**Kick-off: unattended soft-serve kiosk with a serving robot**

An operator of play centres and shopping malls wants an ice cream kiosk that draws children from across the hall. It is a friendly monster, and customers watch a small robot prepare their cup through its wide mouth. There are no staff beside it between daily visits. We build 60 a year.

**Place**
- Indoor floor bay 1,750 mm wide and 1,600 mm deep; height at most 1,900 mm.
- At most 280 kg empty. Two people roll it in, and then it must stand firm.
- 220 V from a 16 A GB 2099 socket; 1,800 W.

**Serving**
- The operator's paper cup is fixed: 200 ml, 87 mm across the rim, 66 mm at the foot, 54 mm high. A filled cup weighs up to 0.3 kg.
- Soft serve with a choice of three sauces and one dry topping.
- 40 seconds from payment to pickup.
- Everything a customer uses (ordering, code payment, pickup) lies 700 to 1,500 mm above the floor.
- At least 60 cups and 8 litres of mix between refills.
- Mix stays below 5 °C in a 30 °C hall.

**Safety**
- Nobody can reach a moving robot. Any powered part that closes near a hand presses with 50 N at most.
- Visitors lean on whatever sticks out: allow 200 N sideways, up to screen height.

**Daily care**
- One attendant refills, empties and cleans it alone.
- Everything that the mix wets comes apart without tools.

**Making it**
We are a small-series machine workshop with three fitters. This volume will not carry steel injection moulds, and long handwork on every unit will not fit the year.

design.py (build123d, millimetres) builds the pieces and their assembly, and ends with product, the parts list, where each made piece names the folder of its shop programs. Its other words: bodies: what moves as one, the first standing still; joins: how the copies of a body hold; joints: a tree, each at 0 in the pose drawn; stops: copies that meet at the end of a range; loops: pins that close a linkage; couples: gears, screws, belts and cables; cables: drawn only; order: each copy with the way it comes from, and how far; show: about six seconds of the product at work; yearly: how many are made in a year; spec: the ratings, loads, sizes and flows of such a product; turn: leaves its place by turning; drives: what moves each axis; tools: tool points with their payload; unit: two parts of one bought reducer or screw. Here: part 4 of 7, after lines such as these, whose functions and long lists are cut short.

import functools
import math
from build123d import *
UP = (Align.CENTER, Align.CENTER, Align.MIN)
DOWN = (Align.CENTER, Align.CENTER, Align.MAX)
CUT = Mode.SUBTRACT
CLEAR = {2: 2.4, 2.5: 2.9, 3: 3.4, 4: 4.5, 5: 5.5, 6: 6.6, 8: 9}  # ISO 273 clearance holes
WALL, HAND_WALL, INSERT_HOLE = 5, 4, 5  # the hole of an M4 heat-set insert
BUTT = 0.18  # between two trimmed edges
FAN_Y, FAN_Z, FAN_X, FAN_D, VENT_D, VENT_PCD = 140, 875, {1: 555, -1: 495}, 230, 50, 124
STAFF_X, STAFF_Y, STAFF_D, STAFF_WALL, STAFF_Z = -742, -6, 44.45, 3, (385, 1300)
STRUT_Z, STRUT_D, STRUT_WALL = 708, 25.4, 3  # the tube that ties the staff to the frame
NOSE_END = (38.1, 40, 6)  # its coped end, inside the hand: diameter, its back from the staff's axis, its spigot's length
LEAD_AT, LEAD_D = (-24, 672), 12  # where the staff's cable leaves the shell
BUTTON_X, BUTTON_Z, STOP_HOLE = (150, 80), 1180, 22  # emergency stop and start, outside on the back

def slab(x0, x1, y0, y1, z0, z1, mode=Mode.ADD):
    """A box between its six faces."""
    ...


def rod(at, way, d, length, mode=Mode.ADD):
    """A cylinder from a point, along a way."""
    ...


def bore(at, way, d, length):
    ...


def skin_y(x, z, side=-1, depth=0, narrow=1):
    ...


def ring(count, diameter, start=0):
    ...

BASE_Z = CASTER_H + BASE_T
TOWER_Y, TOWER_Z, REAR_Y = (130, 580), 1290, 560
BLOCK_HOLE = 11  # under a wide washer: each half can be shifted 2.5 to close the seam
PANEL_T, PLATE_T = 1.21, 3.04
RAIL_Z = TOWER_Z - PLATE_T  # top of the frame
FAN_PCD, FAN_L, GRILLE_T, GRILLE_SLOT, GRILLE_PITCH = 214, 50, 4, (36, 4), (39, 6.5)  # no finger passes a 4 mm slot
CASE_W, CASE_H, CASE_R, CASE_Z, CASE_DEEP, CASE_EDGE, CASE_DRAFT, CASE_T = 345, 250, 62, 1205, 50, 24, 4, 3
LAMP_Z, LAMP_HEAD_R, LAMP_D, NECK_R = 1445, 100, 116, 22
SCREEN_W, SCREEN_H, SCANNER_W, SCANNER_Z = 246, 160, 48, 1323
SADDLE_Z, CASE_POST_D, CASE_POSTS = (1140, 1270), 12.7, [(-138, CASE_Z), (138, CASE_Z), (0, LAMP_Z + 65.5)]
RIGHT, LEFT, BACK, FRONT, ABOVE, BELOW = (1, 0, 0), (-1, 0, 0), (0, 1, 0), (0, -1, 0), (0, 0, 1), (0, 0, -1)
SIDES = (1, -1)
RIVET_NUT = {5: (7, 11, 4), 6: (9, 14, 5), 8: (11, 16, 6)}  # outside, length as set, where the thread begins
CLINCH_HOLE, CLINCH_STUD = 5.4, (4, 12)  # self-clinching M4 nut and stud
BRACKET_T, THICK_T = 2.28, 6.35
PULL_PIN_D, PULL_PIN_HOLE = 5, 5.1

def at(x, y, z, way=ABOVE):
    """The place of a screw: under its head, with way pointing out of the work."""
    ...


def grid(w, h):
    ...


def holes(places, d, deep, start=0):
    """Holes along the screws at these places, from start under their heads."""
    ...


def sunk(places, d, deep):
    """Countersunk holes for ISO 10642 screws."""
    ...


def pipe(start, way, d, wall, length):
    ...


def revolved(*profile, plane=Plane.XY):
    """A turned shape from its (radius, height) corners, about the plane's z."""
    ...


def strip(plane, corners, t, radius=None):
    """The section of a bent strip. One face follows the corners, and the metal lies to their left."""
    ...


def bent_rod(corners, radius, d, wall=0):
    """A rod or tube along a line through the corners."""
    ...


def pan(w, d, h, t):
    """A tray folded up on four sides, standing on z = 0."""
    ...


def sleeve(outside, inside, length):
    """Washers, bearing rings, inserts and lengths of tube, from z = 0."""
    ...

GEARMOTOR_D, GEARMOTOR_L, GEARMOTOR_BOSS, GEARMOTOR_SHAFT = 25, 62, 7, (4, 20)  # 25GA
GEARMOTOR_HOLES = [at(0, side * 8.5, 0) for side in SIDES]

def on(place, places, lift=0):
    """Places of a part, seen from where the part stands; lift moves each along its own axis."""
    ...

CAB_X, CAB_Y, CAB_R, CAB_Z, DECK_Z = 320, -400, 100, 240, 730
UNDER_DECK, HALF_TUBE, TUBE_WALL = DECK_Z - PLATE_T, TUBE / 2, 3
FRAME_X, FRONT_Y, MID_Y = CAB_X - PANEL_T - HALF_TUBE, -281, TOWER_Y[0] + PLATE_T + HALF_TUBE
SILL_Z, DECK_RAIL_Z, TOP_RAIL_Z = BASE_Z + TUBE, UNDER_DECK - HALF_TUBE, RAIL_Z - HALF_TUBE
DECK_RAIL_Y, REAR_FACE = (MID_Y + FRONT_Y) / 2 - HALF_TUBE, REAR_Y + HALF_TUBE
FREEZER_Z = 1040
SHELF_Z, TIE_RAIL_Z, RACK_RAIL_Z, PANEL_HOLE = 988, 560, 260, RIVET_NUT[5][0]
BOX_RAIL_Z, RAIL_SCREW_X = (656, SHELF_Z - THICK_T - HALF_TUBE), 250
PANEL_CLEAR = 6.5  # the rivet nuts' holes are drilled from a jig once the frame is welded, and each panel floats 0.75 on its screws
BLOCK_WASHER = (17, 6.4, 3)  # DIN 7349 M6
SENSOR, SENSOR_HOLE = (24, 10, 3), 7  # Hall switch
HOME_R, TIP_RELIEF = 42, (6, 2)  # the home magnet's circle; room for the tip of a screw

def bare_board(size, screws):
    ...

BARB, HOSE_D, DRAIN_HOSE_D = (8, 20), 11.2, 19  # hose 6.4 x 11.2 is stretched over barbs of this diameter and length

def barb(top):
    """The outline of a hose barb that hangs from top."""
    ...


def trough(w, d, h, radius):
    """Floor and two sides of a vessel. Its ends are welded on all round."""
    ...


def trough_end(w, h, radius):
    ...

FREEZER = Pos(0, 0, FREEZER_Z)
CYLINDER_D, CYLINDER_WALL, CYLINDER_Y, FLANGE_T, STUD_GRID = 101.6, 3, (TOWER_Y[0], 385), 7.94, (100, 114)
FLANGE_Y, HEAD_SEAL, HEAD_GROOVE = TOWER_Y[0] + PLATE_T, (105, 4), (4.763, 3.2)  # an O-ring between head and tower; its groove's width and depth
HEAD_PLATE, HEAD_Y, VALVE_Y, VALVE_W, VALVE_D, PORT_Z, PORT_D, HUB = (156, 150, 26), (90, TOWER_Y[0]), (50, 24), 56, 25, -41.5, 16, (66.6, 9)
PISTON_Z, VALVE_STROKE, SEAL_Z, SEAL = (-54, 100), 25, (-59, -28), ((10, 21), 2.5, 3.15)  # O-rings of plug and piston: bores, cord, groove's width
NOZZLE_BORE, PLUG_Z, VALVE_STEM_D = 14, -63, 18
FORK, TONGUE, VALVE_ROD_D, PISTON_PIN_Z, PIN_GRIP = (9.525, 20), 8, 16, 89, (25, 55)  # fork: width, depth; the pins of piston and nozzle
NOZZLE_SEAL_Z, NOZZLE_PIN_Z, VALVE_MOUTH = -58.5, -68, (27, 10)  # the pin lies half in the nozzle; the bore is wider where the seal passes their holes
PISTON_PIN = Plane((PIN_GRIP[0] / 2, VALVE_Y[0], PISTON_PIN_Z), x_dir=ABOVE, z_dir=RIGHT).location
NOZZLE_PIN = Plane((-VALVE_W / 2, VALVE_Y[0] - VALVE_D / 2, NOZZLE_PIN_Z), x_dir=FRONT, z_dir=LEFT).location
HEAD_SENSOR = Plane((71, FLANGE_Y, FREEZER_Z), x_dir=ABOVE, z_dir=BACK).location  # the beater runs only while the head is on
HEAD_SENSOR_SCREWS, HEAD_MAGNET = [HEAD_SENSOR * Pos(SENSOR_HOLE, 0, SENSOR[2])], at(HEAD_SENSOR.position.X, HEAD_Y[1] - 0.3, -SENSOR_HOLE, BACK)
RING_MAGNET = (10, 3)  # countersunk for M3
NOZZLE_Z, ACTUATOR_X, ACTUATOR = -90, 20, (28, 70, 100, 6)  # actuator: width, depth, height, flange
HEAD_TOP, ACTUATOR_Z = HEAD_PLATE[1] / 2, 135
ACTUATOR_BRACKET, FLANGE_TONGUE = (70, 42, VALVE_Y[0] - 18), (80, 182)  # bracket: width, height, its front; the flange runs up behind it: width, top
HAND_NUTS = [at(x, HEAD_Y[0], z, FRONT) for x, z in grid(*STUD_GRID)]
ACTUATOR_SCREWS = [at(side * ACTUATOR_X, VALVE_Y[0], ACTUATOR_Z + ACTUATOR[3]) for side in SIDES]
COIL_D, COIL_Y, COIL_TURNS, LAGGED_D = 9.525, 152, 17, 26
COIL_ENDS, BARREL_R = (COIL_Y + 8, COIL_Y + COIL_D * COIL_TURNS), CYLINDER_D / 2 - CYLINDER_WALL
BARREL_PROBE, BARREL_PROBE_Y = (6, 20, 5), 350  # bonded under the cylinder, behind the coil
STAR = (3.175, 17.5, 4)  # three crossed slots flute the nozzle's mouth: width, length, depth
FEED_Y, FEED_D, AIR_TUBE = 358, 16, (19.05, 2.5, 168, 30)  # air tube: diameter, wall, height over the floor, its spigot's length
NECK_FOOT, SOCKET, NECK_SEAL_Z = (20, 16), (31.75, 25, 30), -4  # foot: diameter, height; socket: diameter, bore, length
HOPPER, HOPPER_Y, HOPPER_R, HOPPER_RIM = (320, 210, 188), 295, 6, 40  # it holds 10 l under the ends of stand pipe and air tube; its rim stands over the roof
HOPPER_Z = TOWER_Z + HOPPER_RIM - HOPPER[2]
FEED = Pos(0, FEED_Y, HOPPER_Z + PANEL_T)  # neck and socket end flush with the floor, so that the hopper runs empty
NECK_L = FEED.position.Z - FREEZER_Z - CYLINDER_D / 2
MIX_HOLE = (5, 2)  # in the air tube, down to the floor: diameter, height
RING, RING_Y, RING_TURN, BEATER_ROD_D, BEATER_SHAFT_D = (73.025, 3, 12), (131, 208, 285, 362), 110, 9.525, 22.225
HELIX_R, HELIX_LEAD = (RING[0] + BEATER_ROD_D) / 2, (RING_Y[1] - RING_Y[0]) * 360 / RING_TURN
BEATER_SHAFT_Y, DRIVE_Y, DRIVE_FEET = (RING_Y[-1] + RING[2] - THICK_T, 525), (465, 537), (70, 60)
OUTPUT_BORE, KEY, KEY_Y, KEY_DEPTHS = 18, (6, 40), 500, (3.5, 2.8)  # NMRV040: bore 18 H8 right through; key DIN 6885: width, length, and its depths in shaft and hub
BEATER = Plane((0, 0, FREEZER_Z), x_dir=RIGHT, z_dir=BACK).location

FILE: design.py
RINGS = [BEATER * Pos(0, 0, y) * Rot(0, 0, k * RING_TURN) for k, y in enumerate(RING_Y)]
# Each scraper floats on two pins. Squeezed silicone rings press it on the wall, and so does the ice cream under its raked edge
SCRAPER_W, SCRAPER_T, SCRAPER_RAKE, DOWEL, SCRAPER_SPRING, BEATER_DISC_T = 12, 6.4, 5, (6, 12), (6, 3.5, 2.8), 4.76  # ring: bore, cord, fitted height
VANE, VANE_TILT, VANE_Y = (24, 47), 25, 143.5  # two vanes on the front ring, 1 behind its face, push toward the port: half length, outer radius
VANES = [BEATER * Pos(0, 0, VANE_Y) * Rot(0, 0, turn) * Rot(VANE_TILT, 0, 0) for turn in (75, 255)]
SCRAPERS = [r * Rot(0, 0, 90 + RING_TURN / 2) for r in RINGS[:-1]]
SCRAPER_HOLE, SCRAPER_HOLES = DOWEL[0] + 0.4, [at(RING[0] / 2, 0, z + RING[2] / 2, RIGHT) for z in (0, RING_Y[1] - RING_Y[0])]
SCRAPER_SEATS = [s * p for s in SCRAPERS for p in SCRAPER_HOLES]
# Cylinder, end, spacer and reducer are centred on each other by spigots. The spacer keeps the reducer's heat off, and drains what the seal lets by
SEAL_Y, END_Y, END_BORE, REGISTER, DRIVE_PCD = CYLINDER_Y[1] - 2, 403, 26, (60, 3), 75  # register: diameter, height
BELL_BORE = 21.5  # the shaft's seal is stretched on by 3 %
BELL_FREE, BELL_SPREAD = 13, 22  # its free length, which keeps the lip pressed over the beater's end play; the lip's radius as fitted
DRIVE_SPACER, SPACER_FLANGE, DRIVE_THREAD = (95.25, 52, 32), 13, 11  # spacer: diameter, waist, bore; the depth of the reducer's blind holes
OUTPUT_Y = (DRIVE_Y[0] - REGISTER[1], DRIVE_Y[1] + REGISTER[1])
# Cylinder and hopper are each welded, leak-tested and passivated on the bench, and foamed there in an aluminium casing, whose taped seams keep vapour out
CASING_T, CASING_W, CASING_Y, POUR_HOLE = 0.76, 144, (FLANGE_Y + FLANGE_T, END_Y), 20
CASING = FREEZER * Pos(0, sum(CASING_Y) / 2, 0)
END_BOLTS = [at(x, y, END_Y + SPACER_FLANGE) for x, y in ring(4, DRIVE_PCD)]
DRIVE_BOLTS = [at(x, y, DRIVE_Y[0] - SPACER_FLANGE, BELOW) for x, y in ring(4, DRIVE_PCD, 45)]
LEAK_TAIL = at(0, (END_Y + DRIVE_Y[0]) / 2, FREEZER_Z - DRIVE_SPACER[1] / 2)
DRIVE_SCREWS = [at(x, sum(DRIVE_Y) / 2 + y, SHELF_Z - THICK_T, BELOW) for x, y in grid(*DRIVE_FEET)]
SHIM_T, DRIVE_HOLE, DRIVE_WASHER = 2, 9, BLOCK_WASHER  # the shelf only bears the drive: its shim is peeled to fit, and its screws are tightened last, in wide holes
# The agitator's shaft rises dry in a stand pipe, so that its holes in the floor need no seal
AGITATOR, STAND_PIPE, AGITATOR_SHAFT, AGITATOR_D, AGITATOR_BEND = Pos(112, HOPPER_Y, HOPPER_Z), (28.575, 1.5, 160), (9.525, 4, 180), 4.762, 10  # shaft: diameter, from z, to z
AGITATOR_ARM_Z = AGITATOR_SHAFT[2] - 9
AGITATOR_PATH = [(8, 0, AGITATOR_ARM_Z), (-34, 0, AGITATOR_ARM_Z), (-34, 0, 10), (-34, 22, 10)]
AGITATOR_SET_SCREW, STIRRER_SCREW = [at(GEARMOTOR_SHAFT[0] / 2 - 0.5 + 3, 0, 12, RIGHT)], [at(0, 0, AGITATOR_PATH[0][2] + AGITATOR_D / 2 + 10)]
COOLER_Z, COOLER_BEND, JACKET = -COIL_D / 2 - 0.05, 24, (30, 28, 15)  # the hopper's own evaporator; foam on the walls, under the floor and at the front
COOLER_PATH = [(-85, 36, -50), *((x, y, COOLER_Z) for x, y in ((-85, 36), (70, 36), (70, -27), (-90, -27), (-90, -90), (140, -90), (140, 90), (-145, 90), (-145, -85))), (-145, -85, -50)]
AGITATOR_SCREWS = on(AGITATOR, GEARMOTOR_HOLES, PANEL_T)
PROBE, PROBE_SEAL = Pos(-120, HOPPER_Y, HOPPER_Z), (8, 2, 1.6)  # its O-ring: bore, cord, room
WELL, WELLS = (38.1, 2), [place * Pos(0, 0, -JACKET[1]) for place in (AGITATOR, PROBE)]  # tubes that keep the foam off motor and probe


def make_cylinder():  # bored, with a lead-in for the scrapers
    (front, back), r = CYLINDER_Y, CYLINDER_D / 2
    blank = revolved((BARREL_R + 1, front), (r, front), (r, back), (BARREL_R, back), (BARREL_R, front + 2), plane=Plane((0, 0, 0), x_dir=RIGHT, z_dir=BACK))
    with BuildPart() as tube:
        add(blank)
        bore((0, FEED_Y, 0), ABOVE, FEED_D, CYLINDER_D)
    return tube.part


def make_cylinder_flange():
    with BuildPart() as plate:
        with BuildSketch(Plane.XZ.offset(-FLANGE_Y)):
            RectangleRounded(STUD_GRID[0] + 30, STUD_GRID[1] + 30, 15)
            RectangleRounded(*FLANGE_TONGUE, 15, align=(Align.CENTER, Align.MIN))
            Circle(CYLINDER_D / 2 + 0.15, mode=CUT)
            with Locations(*grid(*STUD_GRID)):
                Circle(4, mode=CUT)
        extrude(amount=-FLANGE_T)
    return plate.part


def make_cylinder_end():  # the shaft's seal runs on its front face
    front, back, r, spigot, inside, (register, high) = SEAL_Y, CYLINDER_Y[1], CYLINDER_D / 2, BARREL_R - 0.03, END_BORE / 2, REGISTER
    blank = revolved((inside + 1, front), (spigot - 0.5, front), (spigot, front + 0.5), (spigot, back), (r, back), (r, END_Y), (register / 2, END_Y), (register / 2, END_Y + high - 0.5),
                     (register / 2 - 0.5, END_Y + high), (inside, END_Y + high), (inside, front + 1))
    with BuildPart() as end:
        add(blank)
        holes(END_BOLTS, 6, 15, SPACER_FLANGE)
    return end.part


def make_drive_spacer():  # a spool, in whose waist a spanner reaches the bolts
    (r, waist, inside), seat_r, deep = (d / 2 for d in DRIVE_SPACER), REGISTER[0] / 2 + 0.03, REGISTER[1] + 0.5
    flange = [(inside, deep), (seat_r, deep), (seat_r, 0.5), (seat_r + 0.5, 0), (r, 0), (r, SPACER_FLANGE), (waist, SPACER_FLANGE)]
    blank = revolved(*((x, END_Y + y) for x, y in flange), *((x, DRIVE_Y[0] - y) for x, y in flange[::-1]))
    with BuildPart() as spacer:
        add(blank)
        holes(END_BOLTS + DRIVE_BOLTS, CLEAR[6], SPACER_FLANGE)
        bore((0, 0, LEAK_TAIL.position.Y), BACK, 8, r)
    return spacer.part


def make_leak_tail():
    tail = revolved(*barb(-5))
    with BuildPart() as fitting:
        with BuildSketch():
            RegularPolygon(6, 6, major_radius=False)
        extrude(amount=-5)
        Cylinder(4, 10, align=UP)
        add(tail)
        bore((0, 0, -5), ABOVE, BARB[0] - 2.5, 15)
    return fitting.part


def make_barrel_probe():
    with BuildPart() as probe:
        Box(*BARREL_PROBE, align=DOWN)
    return probe.part


def make_shaft_seal():
    """A bell that turns with the shaft and comes out on it. It is drawn as fitted: squeezed shorter, with its lip spread on the cylinder's end."""
    r, front, lip = BELL_BORE / 2, BEATER_SHAFT_Y[0] + BEATER_DISC_T, SEAL_Y + 0.5
    return revolved((r, front), (15, front), (15, front + 4), (BELL_SPREAD, lip - 2), (BELL_SPREAD, lip), (BELL_SPREAD - 2.5, lip), (13.5, front + 6), (r, front + 6))


def make_evaporator():  # a close-wound coil, drawn as a plain ring
    return sleeve(CYLINDER_D + 2 * COIL_D + 0.1, CYLINDER_D + 0.1, COIL_D * (COIL_TURNS + 1))


def casing_half(*openings):
    """About the middle of the cylinder's axis, open toward +z. An opening in its floor is (y, diameter)."""
    length, half = CASING_Y[1] - CASING_Y[0], CASING_W / 2
    blank = Pos(0, 0, -half) * pan(CASING_W, length, half, CASING_T)
    with BuildPart() as casing:
        add(blank)
        bore((0, -length / 2, 0), BACK, CYLINDER_D + 6, length)  # clear of the cold steel
        for y, d in openings:
            bore((0, y - CASING.position.Y, -half), ABOVE, d, CASING_T)
    return casing.part


def make_upper_casing():
    return casing_half((FEED_Y, SOCKET[1] + 1), (CASING.position.Y, POUR_HOLE))


def make_lower_casing():
    return casing_half(*((y, LAGGED_D) for y in COIL_ENDS), (BARREL_PROBE_Y, 8))


def make_insulation():
    half, (front, back), wall = CASING_W / 2 - CASING_T, CASING_Y, CYLINDER_D / 2 + 0.05
    neck = BEATER.inverse() * FEED * neck_blank(0)
    with BuildPart() as foam:
        slab(-half, half, -half, half, front + CASING_T, back - CASING_T)
        chamfer(foam.edges(), 2 * CASING_T)
        bore((0, 0, front), ABOVE, 2 * wall, back - front)
        bore((0, 0, COIL_Y), ABOVE, 2 * (wall + COIL_D), COIL_D * (COIL_TURNS + 1))
        add(neck, mode=CUT)
        for y in COIL_ENDS:
            bore((0, wall + 5, y), BACK, LAGGED_D, half)
        wide, long, high = BARREL_PROBE
        slab(-wide / 2, wide / 2, 0, CYLINDER_D / 2 + high, BARREL_PROBE_Y - long / 2, BARREL_PROBE_Y + long / 2, CUT)
        bore((0, 0, BARREL_PROBE_Y), BACK, 4, half)
    return foam.part


def neck_blank(inside):
    """Down from the hopper's floor."""
    foot, step, r, root, half, low = NECK_FOOT[0] / 2, NECK_FOOT[1] - NECK_L, SOCKET[1] / 2 - 0.05, SEAL[0][1] / 2, SEAL[2] / 2, -NECK_L - 2
    groove = [(r, NECK_SEAL_Z - half), (root, NECK_SEAL_Z - half), (root, NECK_SEAL_Z + half), (r, NECK_SEAL_Z + half)]
    return revolved((inside, low), (foot, low), (foot, step), (r, step + 2), *groove, (r, -0.5), (r - 0.5, 0), (inside, 0))


def make_feed_neck():
    blank = neck_blank(FEED_D / 2)
    with BuildPart() as neck:
        add(blank)
        bore((0, -FEED_D, -NECK_L - CYLINDER_D / 2), BACK, CYLINDER_D, 2 * FEED_D)
    return neck.part


def make_feed_socket():
    d, inside, length = SOCKET
    return revolved((inside / 2 + 1, -length), (d / 2, -length), (d / 2, 0), (inside / 2, 0), (inside / 2, 3 - length))


def make_air_tube():
    (d, wall, high, deep), spigot = AIR_TUBE, FEED_D / 2 - 0.05
    blank = revolved((d / 2 - wall, -deep), (spigot - 0.4, -deep), (spigot, 1 - deep), (spigot, 0), (d / 2, 0), (d / 2, high), (d / 2 - wall, high))
    with BuildPart() as tube:
        add(blank)
        bore((0, 0, MIX_HOLE[1]), FRONT, MIX_HOLE[0], d)
    return tube.part


def make_hopper_end():
    return trough_end(HOPPER[0], HOPPER[2], HOPPER_R)


def make_mix_hopper():
    blank = trough(*HOPPER, HOPPER_R)
    with BuildPart() as hopper:
        add(blank)
        for x, y, d in ((0, FEED_Y - HOPPER_Y, SOCKET[0] + 0.2), (AGITATOR.position.X, 0, AGITATOR_SHAFT[0] + 0.5), (PROBE.position.X, 0, 8.2)):
            bore((x, y, 0), ABOVE, d, PANEL_T)
        holes([Pos(0, -HOPPER_Y, -HOPPER_Z) * p for p in AGITATOR_SCREWS], CLEAR[3], PANEL_T)
    return hopper.part


LID_T, LID_H, LID_LAP = 2, 18, 15  # it lies on the rim, and its skirt hangs outside


def lid_body(depth=0, below=0):
    with BuildPart() as body:
        with BuildSketch():
            RectangleRounded(HOPPER[0] + 2 * (LID_LAP - depth), HOPPER[1] + 2 * (LID_LAP - depth), 22 - depth)
        extrude(amount=LID_H - depth, taper=8)
        fillet(body.faces().sort_by(Axis.Z)[-1].edges(), 8 - depth)
        if below:
            extrude(body.faces().sort_by(Axis.Z)[0], amount=below, taper=-8)
    return body.part


def make_hopper_lid():
    outside, inside = lid_body(), lid_body(LID_T)
    with BuildPart() as lid:
        add(outside)
        add(inside, mode=CUT)
    return lid.part


def make_agitator():
    return bent_rod(AGITATOR_PATH, AGITATOR_BEND, AGITATOR_D)


def make_agitator_shaft():
    (d, low, top), cross = AGITATOR_SHAFT, AGITATOR_PATH[0][2]
    with BuildPart() as shaft:
        rod((0, 0, low), ABOVE, d, top - low)
        bore((0, 0, low), ABOVE, GEARMOTOR_SHAFT[0] + 0.1, 19)
        bore((0, 0, AGITATOR_SET_SCREW[0].position.Z), RIGHT, 3, d)
        bore((-d, 0, cross), RIGHT, 5, 2 * d)
        bore((0, 0, cross), ABOVE, 4, top - cross)
    return shaft.part


BUSH_SEAT = (26, 10)  # reamed


def make_stand_pipe():
    d, wall, length = STAND_PIPE
    with BuildPart() as tube:
        pipe((0, 0, 0), ABOVE, d, wall, length)
        bore((0, 0, length), BELOW, BUSH_SEAT[0], BUSH_SEAT[1] + 2)
    return tube.part


def make_pipe_bush():  # its ribs are drawn as a plain face
    (d, _, length), inside, ribs, low = STAND_PIPE, AGITATOR_SHAFT[0] / 2 + 0.2, BUSH_SEAT[0] / 2 + 0.045, STAND_PIPE[2] - BUSH_SEAT[1]
    return revolved((inside, low), (ribs - 0.5, low), (ribs, low + 1), (ribs, length), (d / 2, length), (d / 2, length + 3), (inside, length + 3))


def make_hopper_cooler():
    return bent_rod(COOLER_PATH, COOLER_BEND, COIL_D, 0.8)


def make_hopper_casing():
    (w, d, _), (wall, floor, front) = HOPPER, JACKET
    low = -floor - CASING_T
    blank = Pos(0, (wall - front) / 2, low) * pan(w + 2 * (wall + CASING_T), d + wall + front + 2 * CASING_T, RAIL_Z - HOPPER_Z - low, CASING_T)
    openings = [(0, FEED_Y - HOPPER_Y, SOCKET[0] + 4), (0, -60, POUR_HOLE), *((p.position.X, 0, WELL[0] - 2 * WELL[1]) for p in WELLS), *((*COOLER_PATH[k][:2], COIL_D + 6) for k in (0, -1))]
    with BuildPart() as casing:
        add(blank)
        for x, y, size in openings:
            bore((x, y, low), ABOVE, size, CASING_T)
    return casing.part


def make_foam_well():
    return sleeve(WELL[0], WELL[0] - 2 * WELL[1], JACKET[1])


def make_hopper_jacket():
    (w, d, h), (wall, floor, front), channel = HOPPER, JACKET, bent_rod(COOLER_PATH, COOLER_BEND, COIL_D + 1)
    with BuildPart() as foam:
        slab(-w / 2 - wall, w / 2 + wall, -d / 2 - front, d / 2 + wall, -floor, RAIL_Z - HOPPER_Z)
        chamfer(foam.edges(), 2 * CASING_T)
        slab(-w / 2, w / 2, -d / 2, d / 2, 0, h, CUT)
        add(channel, mode=CUT)
        for x, y, size in ((0, FEED_Y - HOPPER_Y, SOCKET[0]), *((p.position.X, 0, WELL[0]) for p in WELLS)):
            bore((x, y, 0), BELOW, size + 0.1, floor)
    return foam.part


def make_level_probe():
    room = PANEL_T + PROBE_SEAL[2]
    return revolved((0, -14), (4, -14), (4, room), (6.6, room), (6.6, PANEL_T), (8, PANEL_T), (8, 5), (2.5, 8), (2.5, 60), (0, 60))


def make_beater_ring():
    with BuildPart() as part:
        pipe((0, 0, 0), ABOVE, *RING)
        holes([Rot(0, 0, 90 + side * RING_TURN / 2) * SCRAPER_HOLES[0] for side in SIDES], DOWEL[0], 10)
    return part.part


def make_beater_rod():
    path = Helix(HELIX_LEAD, RING_Y[-1] - RING_Y[0], HELIX_R)
    with BuildPart() as part:
        with BuildSketch(Plane(path @ 0, z_dir=path % 0)):
            Circle(BEATER_ROD_D / 2)
        sweep(path=path, is_frenet=True)
    return part.part


def make_beater_disc():
    with BuildPart() as disc:
        with BuildSketch():
            Circle(RING[0] / 2 - RING[1] - 0.1)
            Circle(BEATER_SHAFT_D / 2 + 0.1, mode=CUT)
            with PolarLocations(23, 4):
                Circle(5.5, mode=CUT)
        extrude(amount=BEATER_DISC_T)
    return disc.part


def make_drive_key():
    with BuildPart() as key:
        with BuildSketch(Plane.YZ.offset(OUTPUT_BORE / 2 - KEY_DEPTHS[0])):
            with Locations((0, KEY_Y)):
                SlotOverall(KEY[1], KEY[0], rotation=90)
        extrude(amount=KEY[0])
    return key.part


def make_beater_shaft():  # its shoulder takes the beater's thrust to the reducer
    (front, back), r, end, key = BEATER_SHAFT_Y, BEATER_SHAFT_D / 2, OUTPUT_BORE / 2 - 0.02, make_drive_key()
    blank = revolved((0, front), (r, front), (r, OUTPUT_Y[0] - 0.5), (r - 0.5, OUTPUT_Y[0]), (end, OUTPUT_Y[0]), (end, back - 1.5), (end - 1.5, back), (0, back))
    with BuildPart() as shaft:
        add(blank)
        add(key, mode=CUT)
    return shaft.part


def make_beater_vane():
    (half, outer), inner, tilt = VANE, RING[0] / 2 + 0.05, math.radians(VANE_TILT)
    with BuildPart() as vane:
        with BuildSketch():
            with BuildLine():
                arcs = []
                for r, across in ((inner, half * math.cos(tilt) - PLATE_T * math.sin(tilt)), (outer, half * math.cos(tilt))):
                    arcs.append(ThreePointArc((math.sqrt(r ** 2 - across ** 2), -half), (r, 0), (math.sqrt(r ** 2 - across ** 2), half)))
                for end in (0, 1):
                    Line(arcs[0] @ end, arcs[1] @ end)
            make_face()
        extrude(amount=PLATE_T / 2, both=True)
    return vane.part


@functools.cache
def make_dowel_pin():
    with BuildPart() as pin:
        rod((0, 0, 0), ABOVE, *DOWEL)
        chamfer(pin.edges().filter_by(GeomType.CIRCLE), 0.6)
    return pin.part


def scraper_section():
    low, half = RING[0] / 2 + SCRAPER_SPRING[2], SCRAPER_W / 2
    edge = math.sqrt((BARREL_R - 0.03) ** 2 - (half + SCRAPER_RAKE) ** 2), half + SCRAPER_RAKE
    return [(low, -half), (low + SCRAPER_T, -half), (low + SCRAPER_T, half - 1), edge, (low, half)]


def make_scraper():
    with BuildPart() as blade:
        with BuildSketch():
            Polygon(*scraper_section(), align=None)
        extrude(amount=RING_Y[1] - RING_Y[0] + RING[2])
        holes(SCRAPER_HOLES, SCRAPER_HOLE, DOWEL[1], -DOWEL[1])
    return blade.part


def make_beater_drive():  # NMRV040 worm reducer with its motor
    middle = sum(DRIVE_Y) / 2
    with BuildPart() as drive:
        slab(-50, 50, *DRIVE_Y, SHELF_Z + SHIM_T, FREEZER_Z + 72)
        rod((50, middle, FREEZER_Z + 40), RIGHT, 60, 14)
        rod((62, middle, FREEZER_Z + 40), RIGHT, 138, 216)
        slab(100, 180, middle - 40, middle + 40, FREEZER_Z + 100, FREEZER_Z + 145)
        pipe((0, OUTPUT_Y[0], FREEZER_Z), BACK, REGISTER[0], (REGISTER[0] - 30.06) / 2, OUTPUT_Y[1] - OUTPUT_Y[0])
        holes(on(BEATER, DRIVE_BOLTS), 6, DRIVE_THREAD, SPACER_FLANGE)
        bore((0, middle - 10, FREEZER_Z), BACK, 60, 20)
        holes(DRIVE_SCREWS, 6, 14, THICK_T + SHIM_T)
    return drive.part


def make_drive_output():
    front, back = OUTPUT_Y
    with BuildPart() as output:
        rod((0, 0, sum(DRIVE_Y) / 2 - 9.9), ABOVE, 59, 19.8)
        pipe((0, 0, front), ABOVE, 30, (30 - OUTPUT_BORE) / 2, back - front)
        slab(0, OUTPUT_BORE / 2 + KEY_DEPTHS[1], -KEY[0] / 2, KEY[0] / 2, front, back, CUT)
    return output.part


def make_drive_shelf():
    with BuildPart() as shelf:
        slab(-70, 70, DRIVE_Y[0] - 8, REAR_FACE - 10, SHELF_Z - THICK_T, SHELF_Z)
        holes(DRIVE_SCREWS, DRIVE_HOLE, THICK_T)
    return shelf.part


def make_drive_shim():
    with BuildPart() as shim:
        slab(-50, 50, *DRIVE_Y, SHELF_Z, SHELF_Z + SHIM_T)
        holes(DRIVE_SCREWS, CLEAR[6], SHIM_T, THICK_T)
    return shim.part


def make_freezer_head():
    (w, h, corner), r, (mouth, deep), (wide, sunk_by) = HEAD_PLATE, VALVE_D / 2, VALVE_MOUTH, HEAD_GROOVE
    barrel = revolved((0, -h / 2), (mouth / 2, -h / 2), (mouth / 2, deep - h / 2), (r, deep + mouth / 2 - r - h / 2), (r, h / 2 - 1), (r + 1, h / 2), (0, h / 2), plane=Plane((0, VALVE_Y[0], 0)))
    with BuildPart() as head:
        with BuildSketch(Plane.XZ.offset(-HEAD_Y[1])):
            RectangleRounded(w, h, corner)
        extrude(amount=HEAD_Y[1] - HEAD_Y[0])
        with BuildSketch(Plane.XZ.offset(-HEAD_Y[0])):
            RectangleRounded(VALVE_W, h, 12)
        extrude(amount=HEAD_Y[0] - VALVE_Y[1])
        rod((0, HEAD_Y[1], 0), BACK, *HUB)
        add(barrel, mode=CUT)
        with BuildSketch(Plane.XZ.offset(-HEAD_Y[1])):
            Circle((sum(HEAD_SEAL) + wide) / 2)
            Circle((sum(HEAD_SEAL) - wide) / 2, mode=CUT)
        extrude(amount=sunk_by, mode=CUT)
        holes([NOZZLE_PIN], PULL_PIN_HOLE, VALVE_W)
        holes([HEAD_MAGNET], RING_MAGNET[0] + 0.4, RING_MAGNET[1] + 1, -1)
        holes([HEAD_MAGNET], 3, 14)
        bore((HEAD_SENSOR.position.X, HEAD_Y[1], SENSOR_HOLE), FRONT, *TIP_RELIEF)
        bore((0, VALVE_Y[0], PORT_Z), BACK, PORT_D, HEAD_Y[1] - VALVE_Y[0])
        holes(HAND_NUTS, CLEAR[8], HEAD_Y[1] - HEAD_Y[0])
    return head.part


def make_head_magnet():
    with BuildPart() as magnet:
        rod((0, 0, 0), BELOW, *RING_MAGNET)
        sunk([Pos()], 3, RING_MAGNET[1])
    return magnet.part


def make_hand_nut():
    with BuildPart() as knob:
        Cylinder(9, 10, align=UP)
        with BuildSketch(Plane.XY.offset(10)):
            Circle(19)
            with PolarLocations(22, 6):
                Circle(7, mode=CUT)
        extrude(amount=13)
        bore((0, 0, 0), ABOVE, 8, 21)
    return knob.part


def make_piston():
    """A plug shuts the nozzle and the piston stays above the port, so that neither seal crosses it."""
    (low, top), plug, r, half, step = PISTON_Z, NOZZLE_BORE / 2 - 0.1, VALVE_D / 2 - 0.05, SEAL[2] / 2, PORT_Z + PORT_D / 2 + 1
    lower, upper = ([(land, z - half), (d / 2, z - half), (d / 2, z + half), (land, z + half)] for land, z, d in zip((plug, r), SEAL_Z, SEAL[0]))
    blank = revolved((0, PLUG_Z), (plug - 1, PLUG_Z), (plug, PLUG_Z + 1), *lower, (plug, low), (VALVE_STEM_D / 2, low), (VALVE_STEM_D / 2, step), (r - 1, step), (r, step + 1), *upper, (r, top - 1), (r - 1, top), (0, top))
    with BuildPart() as piston:
        add(blank)
        slab(-FORK[0] / 2, FORK[0] / 2, -VALVE_D, VALVE_D, top - FORK[1], top, CUT)
        bore((-VALVE_D, 0, PISTON_PIN_Z), RIGHT, PULL_PIN_HOLE, 2 * VALVE_D)
    return piston.part


def make_nozzle():
    r, top, root, half = VALVE_D / 2 - 0.05, PISTON_Z[0], SEAL[0][1] / 2, SEAL[2] / 2
    groove = [(r, NOZZLE_SEAL_Z - half), (root, NOZZLE_SEAL_Z - half), (root, NOZZLE_SEAL_Z + half), (r, NOZZLE_SEAL_Z + half)]
    blank = revolved((NOZZLE_BORE / 2, NOZZLE_Z), (10, NOZZLE_Z), (16, -HEAD_TOP - 4), (16, -HEAD_TOP), (r, -HEAD_TOP), *groove, (r, top - 0.6), (r - 0.6, top), (NOZZLE_BORE / 2 + 0.7, top), (NOZZLE_BORE / 2, top - 2))
    with BuildPart() as nozzle:
        add(blank)
        with BuildSketch(Plane.XY.offset(NOZZLE_Z)):
            for turn in (0, 60, 120):
                SlotOverall(STAR[1], STAR[0], rotation=turn)
        extrude(amount=STAR[2], mode=CUT)
        holes([Pos(0, -VALVE_Y[0], 0) * NOZZLE_PIN], PULL_PIN_HOLE, VALVE_W)
    return nozzle.part


def make_actuator_bracket():
    (w, high, front), low = ACTUATOR_BRACKET, ACTUATOR_Z - PLATE_T
    with BuildPart() as bracket:
        extrude(strip(Plane.XZ.offset(-TOWER_Y[0]), [(-w / 2, low + high), (-w / 2, low), (w / 2, low), (w / 2, low + high)], PLATE_T), amount=TOWER_Y[0] - front, dir=FRONT)
        bore((0, VALVE_Y[0], low), ABOVE, VALVE_ROD_D + 2, PLATE_T)
        holes(ACTUATOR_SCREWS, 5, PLATE_T, ACTUATOR[3])
    return bracket.part


def make_valve_actuator():
    w, deep, h, t = ACTUATOR
    with BuildPart() as actuator:
        slab(-ACTUATOR_X - 7, ACTUATOR_X + 7, VALVE_Y[0] - 16, VALVE_Y[0] + 16, ACTUATOR_Z, ACTUATOR_Z + t)
        slab(-w / 2, w / 2, VALVE_Y[0] - 16, VALVE_Y[0] - 16 + deep, ACTUATOR_Z + t, ACTUATOR_Z + h)
        bore((0, VALVE_Y[0], ACTUATOR_Z), ABOVE, VALVE_ROD_D + 0.08, 40 + VALVE_STROKE)
        holes(ACTUATOR_SCREWS, CLEAR[5], t)
    return actuator.part


def make_valve_rod():  # its shoulders push the piston, and the pin pulls it
    low = PISTON_PIN_Z - 7
    with BuildPart() as part:
        rod((0, VALVE_Y[0], low), ABOVE, VALVE_ROD_D, ACTUATOR_Z + 40 - low)
        for side in SIDES:
            slab(side * TONGUE / 2, side * VALVE_ROD_D, VALVE_Y[1], HEAD_Y[0], low, PISTON_Z[1], CUT)
        holes([PISTON_PIN], PULL_PIN_HOLE, VALVE_D)
    return part.part


COMPRESSOR_AT, CONDENSER, CONDENSER_Y, SHROUD = (-110, 200), (400, 100, 300), 405, 42  # the shroud spreads the fan's air over the whole coil
COMPRESSOR_SCREWS = [at(COMPRESSOR_AT[0] + x, COMPRESSOR_AT[1] + y, BASE_Z + 12) for x, y in grid(200, 120)]
CONDENSER_SCREWS = [at(x, CONDENSER_Y + y, BASE_Z + 2) for x, y in grid(CONDENSER[0] + 34, 40)]
AIR_WAYS = [(0, -75, 520, 350), (150, 230, 220, 200)]
# The fan draws room air up through the base plate, and blows it through the coil, the hood and the duct out of the back
DUCT_X, DUCT_TOP, DUCT_GAP = CONDENSER[0] / 2 + 2, RACK_RAIL_Z, 3
# The liquid line divides: one solenoid valve feeds the cylinder through the expansion valve, the other the hopper through a capillary.
# A regulator holds the hopper's coil at -3 C, so that the mix stays at 2 to 4 C without freezing on.
VALVE_PLATE, LINE_VALVE = (-265, -80, 830, 975), (16, 30)  # plate: from x, to x, from z, to z; a valve's pipe: off the plate, half length
# name: its head's diameter and height, and where the copies stand
LINE_VALVES = {"solenoid": (30, 62, [(-112, 850), (-172, 850)]), "expansion": (28, 45, [(-112, 940)]), "regulator": (24, 80, [(-232, 940)]), "switch": (22, 55, [(-172, 940)])}
LINE_VALVE_HOLES = [at(side * 20, 0, 2) for side in SIDES]


def line_valve_places(name):
    return [Plane((x, REAR_Y - HALF_TUBE - PLATE_T, z), x_dir=RIGHT, z_dir=FRONT).location for x, z in LINE_VALVES[name][2]]


LINE_VALVE_SCREWS = [place * p for name in LINE_VALVES for place in line_valve_places(name) for p in LINE_VALVE_HOLES]
FANS = [*(Plane((side * FAN_X[side], FAN_Y, FAN_Z), x_dir=BACK, z_dir=(-side, 0, 0)).location for side in SIDES), Plane((0, CONDENSER_Y - CONDENSER[1] / 2, BASE_Z + CONDENSER[2] / 2), x_dir=RIGHT, z_dir=FRONT).location]
FAN_HOLES = [at(x, y, 4) for x, y in ring(4, FAN_PCD, 45)]
SIDE_FAN_SCREWS, CONDENSER_FAN_SCREWS = on(FANS[0], FAN_HOLES) + on(FANS[1], FAN_HOLES), on(FANS[2], FAN_HOLES)


def make_compressor():
    with BuildPart() as can:
        with BuildSketch(Plane((*COMPRESSOR_AT, BASE_Z + 12))):
            SlotOverall(230, 150)
        extrude(amount=190)
        fillet(can.faces().sort_by(Axis.Z)[-1].edges(), 55)
        fillet(can.faces().sort_by(Axis.Z)[0].edges(), 30)
        with BuildSketch(Plane((*COMPRESSOR_AT, BASE_Z + 9))):
            RectangleRounded(226, 146, 13)
        extrude(amount=3)
        for p in COMPRESSOR_SCREWS:
            rod(p.position, BELOW, 24, 12)
        holes(COMPRESSOR_SCREWS, CLEAR[6], 12)
        holes(COMPRESSOR_SCREWS, 16, 200, -200)
    return can.part


def make_condenser():
    w, deep, h = CONDENSER
    with BuildPart() as coil:
        slab(-w / 2, w / 2, CONDENSER_Y - deep / 2, CONDENSER_Y + deep / 2, BASE_Z, BASE_Z + h)
        slab(-w / 2 - 30, w / 2 + 30, CONDENSER_Y - deep / 2, CONDENSER_Y + deep / 2, BASE_Z, BASE_Z + 2)
        with BuildSketch(Plane.XZ.offset(-CONDENSER_Y - deep / 2)):
            with Locations((0, BASE_Z + h / 2)):
                with GridLocations(20, 1, 19, 1):
                    Rectangle(14, h - 24)
        extrude(amount=deep - 12, mode=CUT)
        slab(6 - w / 2, w / 2 - 6, CONDENSER_Y - deep / 2 + 12, CONDENSER_Y - deep / 2 + SHROUD, BASE_Z + 6, BASE_Z + h - 6, CUT)
        holes([FANS[2]], FAN_D - 34, 14)
        holes(CONDENSER_SCREWS, CLEAR[6], 2)
        holes(CONDENSER_FAN_SCREWS, 4, 12)
    return coil.part


def duct_channel(start, end, cheek):
    """A sheet whose top runs from start to end, as (y, z), with two sides folded down to the corners of cheek."""
    a, b, fold = Vector(0, *start), Vector(0, *end), 3 * PANEL_T
    plane = Plane(a, x_dir=LEFT, z_dir=b - a)
    with BuildPart() as sheet:
        extrude(strip(plane, [(DUCT_X, -fold), (DUCT_X, 0), (-DUCT_X, 0), (-DUCT_X, -fold)], PANEL_T), amount=(b - a).length, dir=plane.z_dir)
        with BuildSketch(Plane.YZ.offset(-DUCT_X), Plane.YZ.offset(DUCT_X - PANEL_T)):
            Polygon(*(tuple(p - plane.y_dir * fold)[1:] for p in (b, a)), *cheek, align=None)
        extrude(amount=PANEL_T, dir=RIGHT)
    return sheet.part


def make_condenser_hood():
    front, rail, top, under_rail = CONDENSER_Y + CONDENSER[1] / 2 + 1.5, REAR_Y - HALF_TUBE, BASE_Z + CONDENSER[2], RACK_RAIL_Z - HALF_TUBE - 0.5
    cheek = [(front, top - 12), (front, BASE_Z), (rail, BASE_Z), (rail, SILL_Z + 0.5), (REAR_FACE - 0.5, SILL_Z + 0.5), (REAR_FACE - 0.5, under_rail), (rail, under_rail), (rail, RACK_RAIL_Z - 12)]
    return duct_channel((front, top), (rail, RACK_RAIL_Z), cheek)


def duct_end(x, z):
    """How far back the duct reaches."""
    return round(skin_y(x, z, 1, WALL) - DUCT_GAP)


def duct_bow(z, half):
    """The bow by which roof and floor of the duct follow the shell."""
    with BuildSketch(Plane.XY.offset(z)) as bow:
        with BuildLine():
            arc = ThreePointArc((half, duct_end(DUCT_X, z)), (0, duct_end(0, z)), (-half, duct_end(DUCT_X, z)))
            Line(arc @ 1, arc @ 0)
        make_face()
    return bow.sketch


def make_air_duct():
    top = duct_end(DUCT_X, DUCT_TOP - PANEL_T)
    blank = duct_channel((REAR_FACE, DUCT_TOP), (top, DUCT_TOP), [(REAR_FACE, BASE_Z + PANEL_T), (duct_end(DUCT_X, BASE_Z), BASE_Z + PANEL_T)])
    with BuildPart() as duct:
        add(blank)
        extrude(duct_bow(DUCT_TOP - PANEL_T, DUCT_X - 6), amount=PANEL_T, dir=ABOVE)
    return duct.part


def make_duct_floor():
    with BuildPart() as floor:
        slab(-DUCT_X, DUCT_X, REAR_FACE, duct_end(DUCT_X, BASE_Z), BASE_Z, BASE_Z + PANEL_T)
        extrude(duct_bow(BASE_Z, DUCT_X), amount=PANEL_T, dir=ABOVE)
    return floor.part


def make_valve_plate():
    (x0, x1, low, top), back = VALVE_PLATE, REAR_Y - HALF_TUBE
    with BuildPart() as plate:
        slab(x0, x1, back - PLATE_T, back, low, top)
        holes(LINE_VALVE_SCREWS, 4, PLATE_T, 2)
    return plate.part


def line_valve(name):
    (d, high, _), (off, half) = LINE_VALVES[name], LINE_VALVE
    with BuildPart() as valve:
        Box(50, 20, 2, align=UP)
        Box(20, 32, off + 10, align=UP)
        rod((0, -half, off), BACK, COIL_D, 2 * half)
        rod((0, 0, off + 10), ABOVE, d, high - off - 10)
        holes(LINE_VALVE_HOLES, CLEAR[4], 2)
    return valve.part


@functools.cache
def make_fan():
    r = FAN_D / 2 - 16
    with BuildPart() as fan:
        pipe((0, 0, 0), ABOVE, FAN_D, 18, 4)
        pipe((0, 0, 0), ABOVE, 2 * r + 2, 3, FAN_L)
        with BuildSketch(Plane.XY.offset(FAN_L)):  # wire guard
            for k in range(7):
                Circle(r + 1 - 10 * k)
                Circle(r - 1 - 10 * k, mode=CUT)
            Circle(32)
            with PolarLocations(r / 2, 4):
                Rectangle(r, 3)
        extrude(amount=2)
        rod((0, 0, 14), ABOVE, 50, FAN_L - 14)
        holes(FAN_HOLES, CLEAR[4], 4)
    return fan.part


@functools.cache
def make_fan_rotor():
    with BuildPart() as rotor:
        for k in range(5):
            with Locations(Rot(0, 0, 72 * k) * Pos(60, 0, 26) * Rot(32, 0, 0)):
                Box(60, 56, 2)
        rod((0, 0, 9), ABOVE, 82, 36)
        bore((0, 0, 13.9), ABOVE, 50.1, 36)
    return rotor.part


# ---------------------------------------------------------------- electrical box: drawn lying on its back
EBOX, EBOX_Z = (540, 360, 130), sum(BOX_RAIL_Z) / 2
EBOX_PLACE = Plane((0, REAR_FACE, EBOX_Z), x_dir=RIGHT, z_dir=BACK).location  # its y points down
EBOX_SCREWS = [at(side * RAIL_SCREW_X, z - EBOX_Z, BRACKET_T) for side in SIDES for z in BOX_RAIL_Z]
EBOX_LID_SCREWS = [at(side * (EBOX[0] / 2 + BRACKET_T), y, EBOX[2] - 14, (side, 0, 0)) for side in SIDES for y in (-150, 150)]
GASKET = (10, 3.2)  # foam strips in the lid, on the upper and the lower rim
DRIP_COVER, DRIP_COVER_W = [(REAR_FACE - 5, SHELF_Z - THICK_T), (REAR_FACE - 5, 1030), (745, 1012), (745, 998)], 556  # it stands on the upper rail, and sheds drips behind the lid
# name: width, length, height, and where the copies stand
MODULES = {"supply": (215, 115, 30, [(-150, -61)]), "inverter": (72, 130, 88, [(5, -50)]), "driver": (76, 100, 34, [(-200, 73), (-110, 73)])}
MODULE_SCREWS = [at(x, y + side * (size[1] / 2 + 6), BRACKET_T + 2) for *size, spots in MODULES.values() for x, y in spots for side in SIDES]
# The switchgear clips on a top-hat rail TS 35 x 7.5 (EN 60715), side by side between two end stops
DIN_RAIL, DIN_AT, DIN_L, DIN_CLIP = (35, 7.5, 27, 1), (155, -55), 200, 4  # rail: width, height, its back's width, thickness; how far a clip reaches down beside it
CLIPPED = {"breaker": (36, 85, 70), "contactor": (45, 77, 80), "relay": (36, 85, 66), "buffer": (32, 90, 70), "safety": (22.5, 99, 114.5 + DIN_CLIP)}

DIN_WIDTHS, END_STOP = [w for w, *_ in CLIPPED.values()], (8, 45, 35)
MODULES.update({name: (*size, [(DIN_AT[0] + (sum(DIN_WIDTHS[:k]) - sum(DIN_WIDTHS[k + 1:])) / 2, DIN_AT[1])]) for k, (name, size) in enumerate(CLIPPED.items())})
DIN_SEAT = BRACKET_T + DIN_RAIL[1] - DIN_CLIP
END_STOPS = [Pos(DIN_AT[0] + side * (sum(DIN_WIDTHS) + END_STOP[0]) / 2, DIN_AT[1], DIN_SEAT) for side in SIDES]
DIN_SCREWS = [at(DIN_AT[0] + side * (DIN_L / 2 - 25), DIN_AT[1], BRACKET_T + DIN_RAIL[3]) for side in SIDES]
CONTROL_BOARD, CONTROL_AT, STANDOFF_L = (220, 110), (58, 90), 10
# the board's plugs: outputs, signal ports, the bridges of door and valve, and the inlets of its three 24 V rails
OUTPUT_PLUGS, PORT_PLUGS = [(12 * k - 78, 48) for k in range(14)], [(21 * k - 84, -48) for k in range(9)]
BRIDGE_PLUGS, RAIL_PLUGS, TERMINAL_H = [(103, y) for y in (10, -14)], [(-103, y) for y in (28, -4, -28)], 10
CONTROL_HOLES = grid(CONTROL_BOARD[0] - 10, CONTROL_BOARD[1] - 10)
STANDOFFS = [at(CONTROL_AT[0] + x, CONTROL_AT[1] + y, 0) for x, y in CONTROL_HOLES]
BOARD_POSTS = [at(CONTROL_AT[0] + x, CONTROL_AT[1] + y, 0) for x, y in grid(74, 82)]  # under the rows of plugs
CONTROL_SCREWS = on(Pos(), STANDOFFS, STANDOFF_L + 1.6)
EARTH_SCREW = [at(205, 70, 0, BELOW)]
MAINS_GLAND = at(200, EBOX[1] / 2, 40, BACK)
LID_EARTH, PLUG_AT = at(120, 120, EBOX[2] + 2 * BRACKET_T, BELOW), (230, 870)
EBOX_SLOT = (-40, 320, 26)  # where the cables leave by the bottom wall: its middle, length, width


def module_seat(name):
    return DIN_SEAT if name in CLIPPED else BRACKET_T


def module_places(name):
    return [EBOX_PLACE * Pos(x, y, module_seat(name)) for x, y in MODULES[name][3]]


def rail_clip(w):
    """The groove in a device's back, whose two barbs catch behind the rail's flanges."""
    half, under = DIN_RAIL[0] / 2 + 0.05, DIN_CLIP - DIN_RAIL[3] - 0.05
    flank = [(half + 1, 0), (half - 0.6, under - 0.5), (half - 0.6, under), (half, under), (half, DIN_CLIP)]
    with BuildSketch(Plane.YZ) as groove:
        Polygon(*flank, *((-y, z) for y, z in flank[::-1]), align=None)
    extrude(groove.sketch, amount=w / 2, both=True, mode=CUT)


def module(name):
    w, length, h, _ = MODULES[name]
    with BuildPart() as case:
        Box(w, length, h, align=UP)
        slab(-w / 2 + 3, w / 2 - 3, length / 2 - 12, length / 2, h - 14, h, CUT)  # the terminals' step
        if name in CLIPPED:
            rail_clip(w)
        else:
            Box(30, length + 24, 2, align=UP)
            holes([at(0, side * (length / 2 + 6), 2) for side in SIDES], CLEAR[4], 2)
    return case.part


def make_din_rail():
    wide, high, back, t = DIN_RAIL
    half = [(back / 2, 0), (back / 2, high - t), (wide / 2, high - t)]
    with BuildPart() as part:
        extrude(strip(Plane.YZ, [*((-y, z) for y, z in half[::-1]), *half], t, 0.8), amount=DIN_L / 2, both=True)
        holes(on(Pos(*DIN_AT, BRACKET_T).inverse(), DIN_SCREWS), CLEAR[4], t)
    return part.part


def make_end_stop():
    with BuildPart() as stop:
        Box(*END_STOP, align=UP)
        rail_clip(END_STOP[0])
    return stop.part


def make_drip_cover():
    with BuildPart() as cover:
        extrude(strip(Plane.YZ, DRIP_COVER, PANEL_T), amount=DRIP_COVER_W / 2, both=True)
    return cover.part


def make_electrical_box():
    blank = pan(*EBOX, BRACKET_T)
    with BuildPart() as box:
        add(blank)
        holes(EBOX_SCREWS, PANEL_CLEAR, BRACKET_T)
        holes(EARTH_SCREW, CLEAR[5], BRACKET_T)
        holes(MODULE_SCREWS + DIN_SCREWS + EBOX_LID_SCREWS, CLINCH_HOLE, 6)
        holes(STANDOFFS + BOARD_POSTS, 4.2, BRACKET_T, -BRACKET_T)
        holes([MAINS_GLAND], 16, BRACKET_T)
        with BuildSketch(Plane.XZ.offset(-EBOX[1] / 2)):
            with Locations((EBOX_SLOT[0], 40)):
                SlotOverall(*EBOX_SLOT[1:])
        extrude(amount=BRACKET_T, mode=CUT)
    return box.part


def make_electrical_lid():
    x, top = EBOX[0] / 2 + BRACKET_T, EBOX[2] + BRACKET_T
    with BuildPart() as lid:
        extrude(strip(Plane.XZ, [(x, top - 28), (x, top + BRACKET_T), (-x, top + BRACKET_T), (-x, top - 28)], BRACKET_T), amount=(EBOX[1] + GASKET[0]) / 2, both=True)
        holes(EBOX_LID_SCREWS, CLEAR[4], BRACKET_T)
        holes([LID_EARTH], CLINCH_STUD[0], BRACKET_T, -BRACKET_T)
        with BuildSketch(Plane.XY.offset(top)):
            with Locations((-60, -55)):
                with GridLocations(14, 1, 22, 1):
                    SlotOverall(100, 5, rotation=90)
        extrude(amount=BRACKET_T, mode=CUT)
    return lid.part


def make_lid_gasket():
    with BuildPart() as gasket:
        Box(EBOX[0] - 2 * BRACKET_T, *GASKET, align=DOWN)
    return gasket.part


def make_slot_grommet():
    _, length, w = EBOX_SLOT
    with BuildPart() as edging:
        for grow, high in ((0, -BRACKET_T - 1), (6, 1.5)):
            with BuildSketch():
                SlotOverall(length + grow, w + grow)
                SlotOverall(length - 4, w - 4, mode=CUT)
            extrude(amount=high)
    return edging.part


def make_mains_plug():
    """GB 2099 three-pin plug, lying on the floor with its cord toward -y."""
    with BuildPart() as plug:
        slab(-21, 21, 0, 32, 0, 38)
        fillet(plug.edges().filter_by(Axis.Y), 9)
        for x, z in ((0, 28), (-9.5, 12), (9.5, 12)):
            slab(x - 0.9, x + 0.9, 32, 51, z - 4, z + 4)
    return plug.part


def make_control_board():
    return bare_board(CONTROL_BOARD, CONTROL_HOLES)


def make_board_post():
    return revolved((0, 0), (2.14, 0), (2.14, BRACKET_T), (3.5, BRACKET_T), (2.5, STANDOFF_L), (0, STANDOFF_L))


def push_button(*head):
    return revolved((0, -40), (10, -40), (10, -14), (STOP_HOLE / 2, -14), (STOP_HOLE / 2, 0), (15, 0), (15, 10), *head)


def make_stop_button():
    return push_button((9, 10), (9, 16), (20, 16), (20, 22), (12, 28), (0, 29))


def make_start_button():
    return push_button((8, 10), (8, 16), (0, 16))


def make_gland():
    with BuildPart() as gland:
        Cylinder(8, 8, align=DOWN)
        Cylinder(10.6, 25, align=UP)
        with BuildSketch():
            RegularPolygon(10.9, 6)
        extrude(amount=3.5)
        bore((0, 0, -8), ABOVE, 10, 33)
    return gland.part


@functools.cache
def make_gland_nut():
    with BuildPart() as lock:
        with BuildSketch(Plane.XY.offset(-BRACKET_T)):
            RegularPolygon(11, 6, major_radius=False)
            Circle(8, mode=CUT)
        extrude(amount=-5)
    return lock.part


# ---------------------------------------------------------------- staff, about its own axis
STAFF, STAFF_R = Pos(STAFF_X, STAFF_Y, 0), STAFF_D / 2
MOUNT_T = 4.76
MOUNT_Y, CASE_INSIDE = -STAFF_R - MOUNT_T, CASE_DEEP - CASE_T
SCREEN_BEZEL, VESA, KNOB_D, STAFF_COLLAR = (258, 172), 75, 66, (1036, 84, 60)  # collar: its foot, its diameters at the top and the foot
SCREEN_SCREWS = [at(x, -STAFF_R, CASE_Z + z, BACK) for x, z in grid(VESA, VESA)]  # VESA 75
SCANNER_SCREWS = [at(side * 15, -STAFF_R, SCANNER_Z, BACK) for side in SIDES]
LAMP_SCREWS = [at(side * 15, -STAFF_R, LAMP_Z, BACK) for side in SIDES]
CASE_SCREWS = [at(0, CASE_DEEP + BUTT / 2, z, BACK) for z in SADDLE_Z]
CASE_POST_SCREWS = [at(x, CASE_DEEP + BUTT / 2, z, BACK) for x, z in CASE_POSTS]
# The tie rod draws the staff into the strut's saddle, where two dowels keep it from turning, and the strut into a socket on the frame
STRUT, STRUT_L, TIE_L = at(-CAB_X, STAFF_Y, STRUT_Z, LEFT), -STAFF_X - NOSE_END[1] - CAB_X - THICK_T, 430
STRUT_FLANGE, STRUT_SOCKET = (150, 36, (64, 120)), (31.75, 3, 50)  # flange: length, height, between each pair of its screws; socket: diameter, wall, length
STRUT_SCREWS = [at(-CAB_X - THICK_T, STAFF_Y + side * apart / 2, STRUT_Z, LEFT) for apart in STRUT_FLANGE[2] for side in SIDES]
NOSE_PLACE, NOSE_DOWELS = Plane((0, 0, STRUT_Z), x_dir=ABOVE, z_dir=RIGHT).location, [at(side * 13.5, 0, STAFF_R, BELOW) for side in SIDES]
TIE_ROD = [at(STAFF_X + STAFF_R - RIVET_NUT[8][1] + TIE_L, STAFF_Y, STRUT_Z, RIGHT)]
TIE_NUT = at(TUBE_WALL - HALF_TUBE - FRAME_X, STAFF_Y, STRUT_Z, RIGHT)


def make_staff():
    with BuildPart() as tube:
        pipe((0, 0, STAFF_Z[0]), ABOVE, STAFF_D, STAFF_WALL, STAFF_Z[1] - STAFF_Z[0])
        bore((0, 0, STRUT_Z), RIGHT, RIVET_NUT[8][0], STAFF_D)
        bore((0, 0, LEAD_AT[1]), RIGHT, LEAD_D, STAFF_D)
        holes(on(NOSE_PLACE, NOSE_DOWELS), DOWEL[0] + 0.1, 2 * STAFF_WALL, -2 * STAFF_WALL)
        holes(CASE_SCREWS, PANEL_HOLE, CASE_DEEP)
    return tube.part


def make_strut():
    return sleeve(STRUT_D, STRUT_D - 2 * STRUT_WALL, STRUT_L)


def nose_blank():
    (d, back, length), spigot, inside = NOSE_END, STRUT_D / 2 - STRUT_WALL - 0.15, CLEAR[8] / 2
    return revolved((inside, STAFF_R / 2), (d / 2, STAFF_R / 2), (d / 2, back), (spigot, back), (spigot, back + length - 1), (spigot - 1, back + length), (inside, back + length))


def make_strut_nose():
    blank = nose_blank()
    with BuildPart() as nose:
        add(blank)
        bore((-STAFF_R, 0, 0), RIGHT, STAFF_D, STAFF_D)
        holes(NOSE_DOWELS, DOWEL[0], NOSE_END[1], -STAFF_R)
    return nose.part


def make_strut_flange():
    with BuildPart() as flange:
        with BuildSketch(Plane.YZ.offset(-CAB_X)):
            with Locations((STAFF_Y, STRUT_Z)):
                RectangleRounded(*STRUT_FLANGE[:2], 6)
        extrude(amount=-THICK_T)
        holes(STRUT_SCREWS, BLOCK_HOLE, THICK_T)
        holes([STRUT], 14, THICK_T, -THICK_T)
    return flange.part


def make_strut_socket():
    d, wall, length = STRUT_SOCKET
    return sleeve(d, d - 2 * wall, length)


def make_screen_mount():
    with BuildPart() as mount:
        with BuildSketch(Plane.XZ.offset(STAFF_R)) as outline:
            with Locations((0, CASE_Z)):
                Rectangle(VESA + 24, VESA + 24)
            with Locations((0, (CASE_Z + LAMP_Z + 12) / 2)):
                Rectangle(46, LAMP_Z + 12 - CASE_Z)
            fillet(outline.vertices(), 6)
        extrude(amount=MOUNT_T)
        holes(SCREEN_SCREWS + SCANNER_SCREWS + LAMP_SCREWS, CLEAR[4], MOUNT_T)
    return mount.part


def make_touchscreen():
    with BuildPart() as screen:
        slab(-SCREEN_BEZEL[0] / 2, SCREEN_BEZEL[0] / 2, MOUNT_Y, 0.3 - CASE_INSIDE, CASE_Z - SCREEN_BEZEL[1] / 2, CASE_Z + SCREEN_BEZEL[1] / 2)
        with BuildSketch(Plane.XZ.offset(-MOUNT_Y)):
            with Locations((0, CASE_Z)):
                RectangleRounded(SCREEN_W - 1, SCREEN_H - 1, 4)
        extrude(amount=CASE_DEEP + MOUNT_Y + 1)
        slab(12 - SCREEN_W / 2, SCREEN_W / 2 - 12, -CASE_DEEP - 1, -CASE_DEEP, CASE_Z - SCREEN_H / 2 + 12, CASE_Z + SCREEN_H / 2 - 12, CUT)
        holes(SCREEN_SCREWS, 4, 11)
    return screen.part


def make_scanner():
    half = SCANNER_W / 2 - 0.5
    with BuildPart() as scanner:
        slab(-half, half, MOUNT_Y, 4 - CASE_DEEP, SCANNER_Z - half, SCANNER_Z + half)
        fillet(scanner.edges().filter_by(Axis.Y), 4)
        bore((0, 4 - CASE_DEEP, SCANNER_Z), BACK, 16, 3)
        holes(SCANNER_SCREWS, 4, 11)
    return scanner.part


LENS_Y = 8 - CASE_DEEP
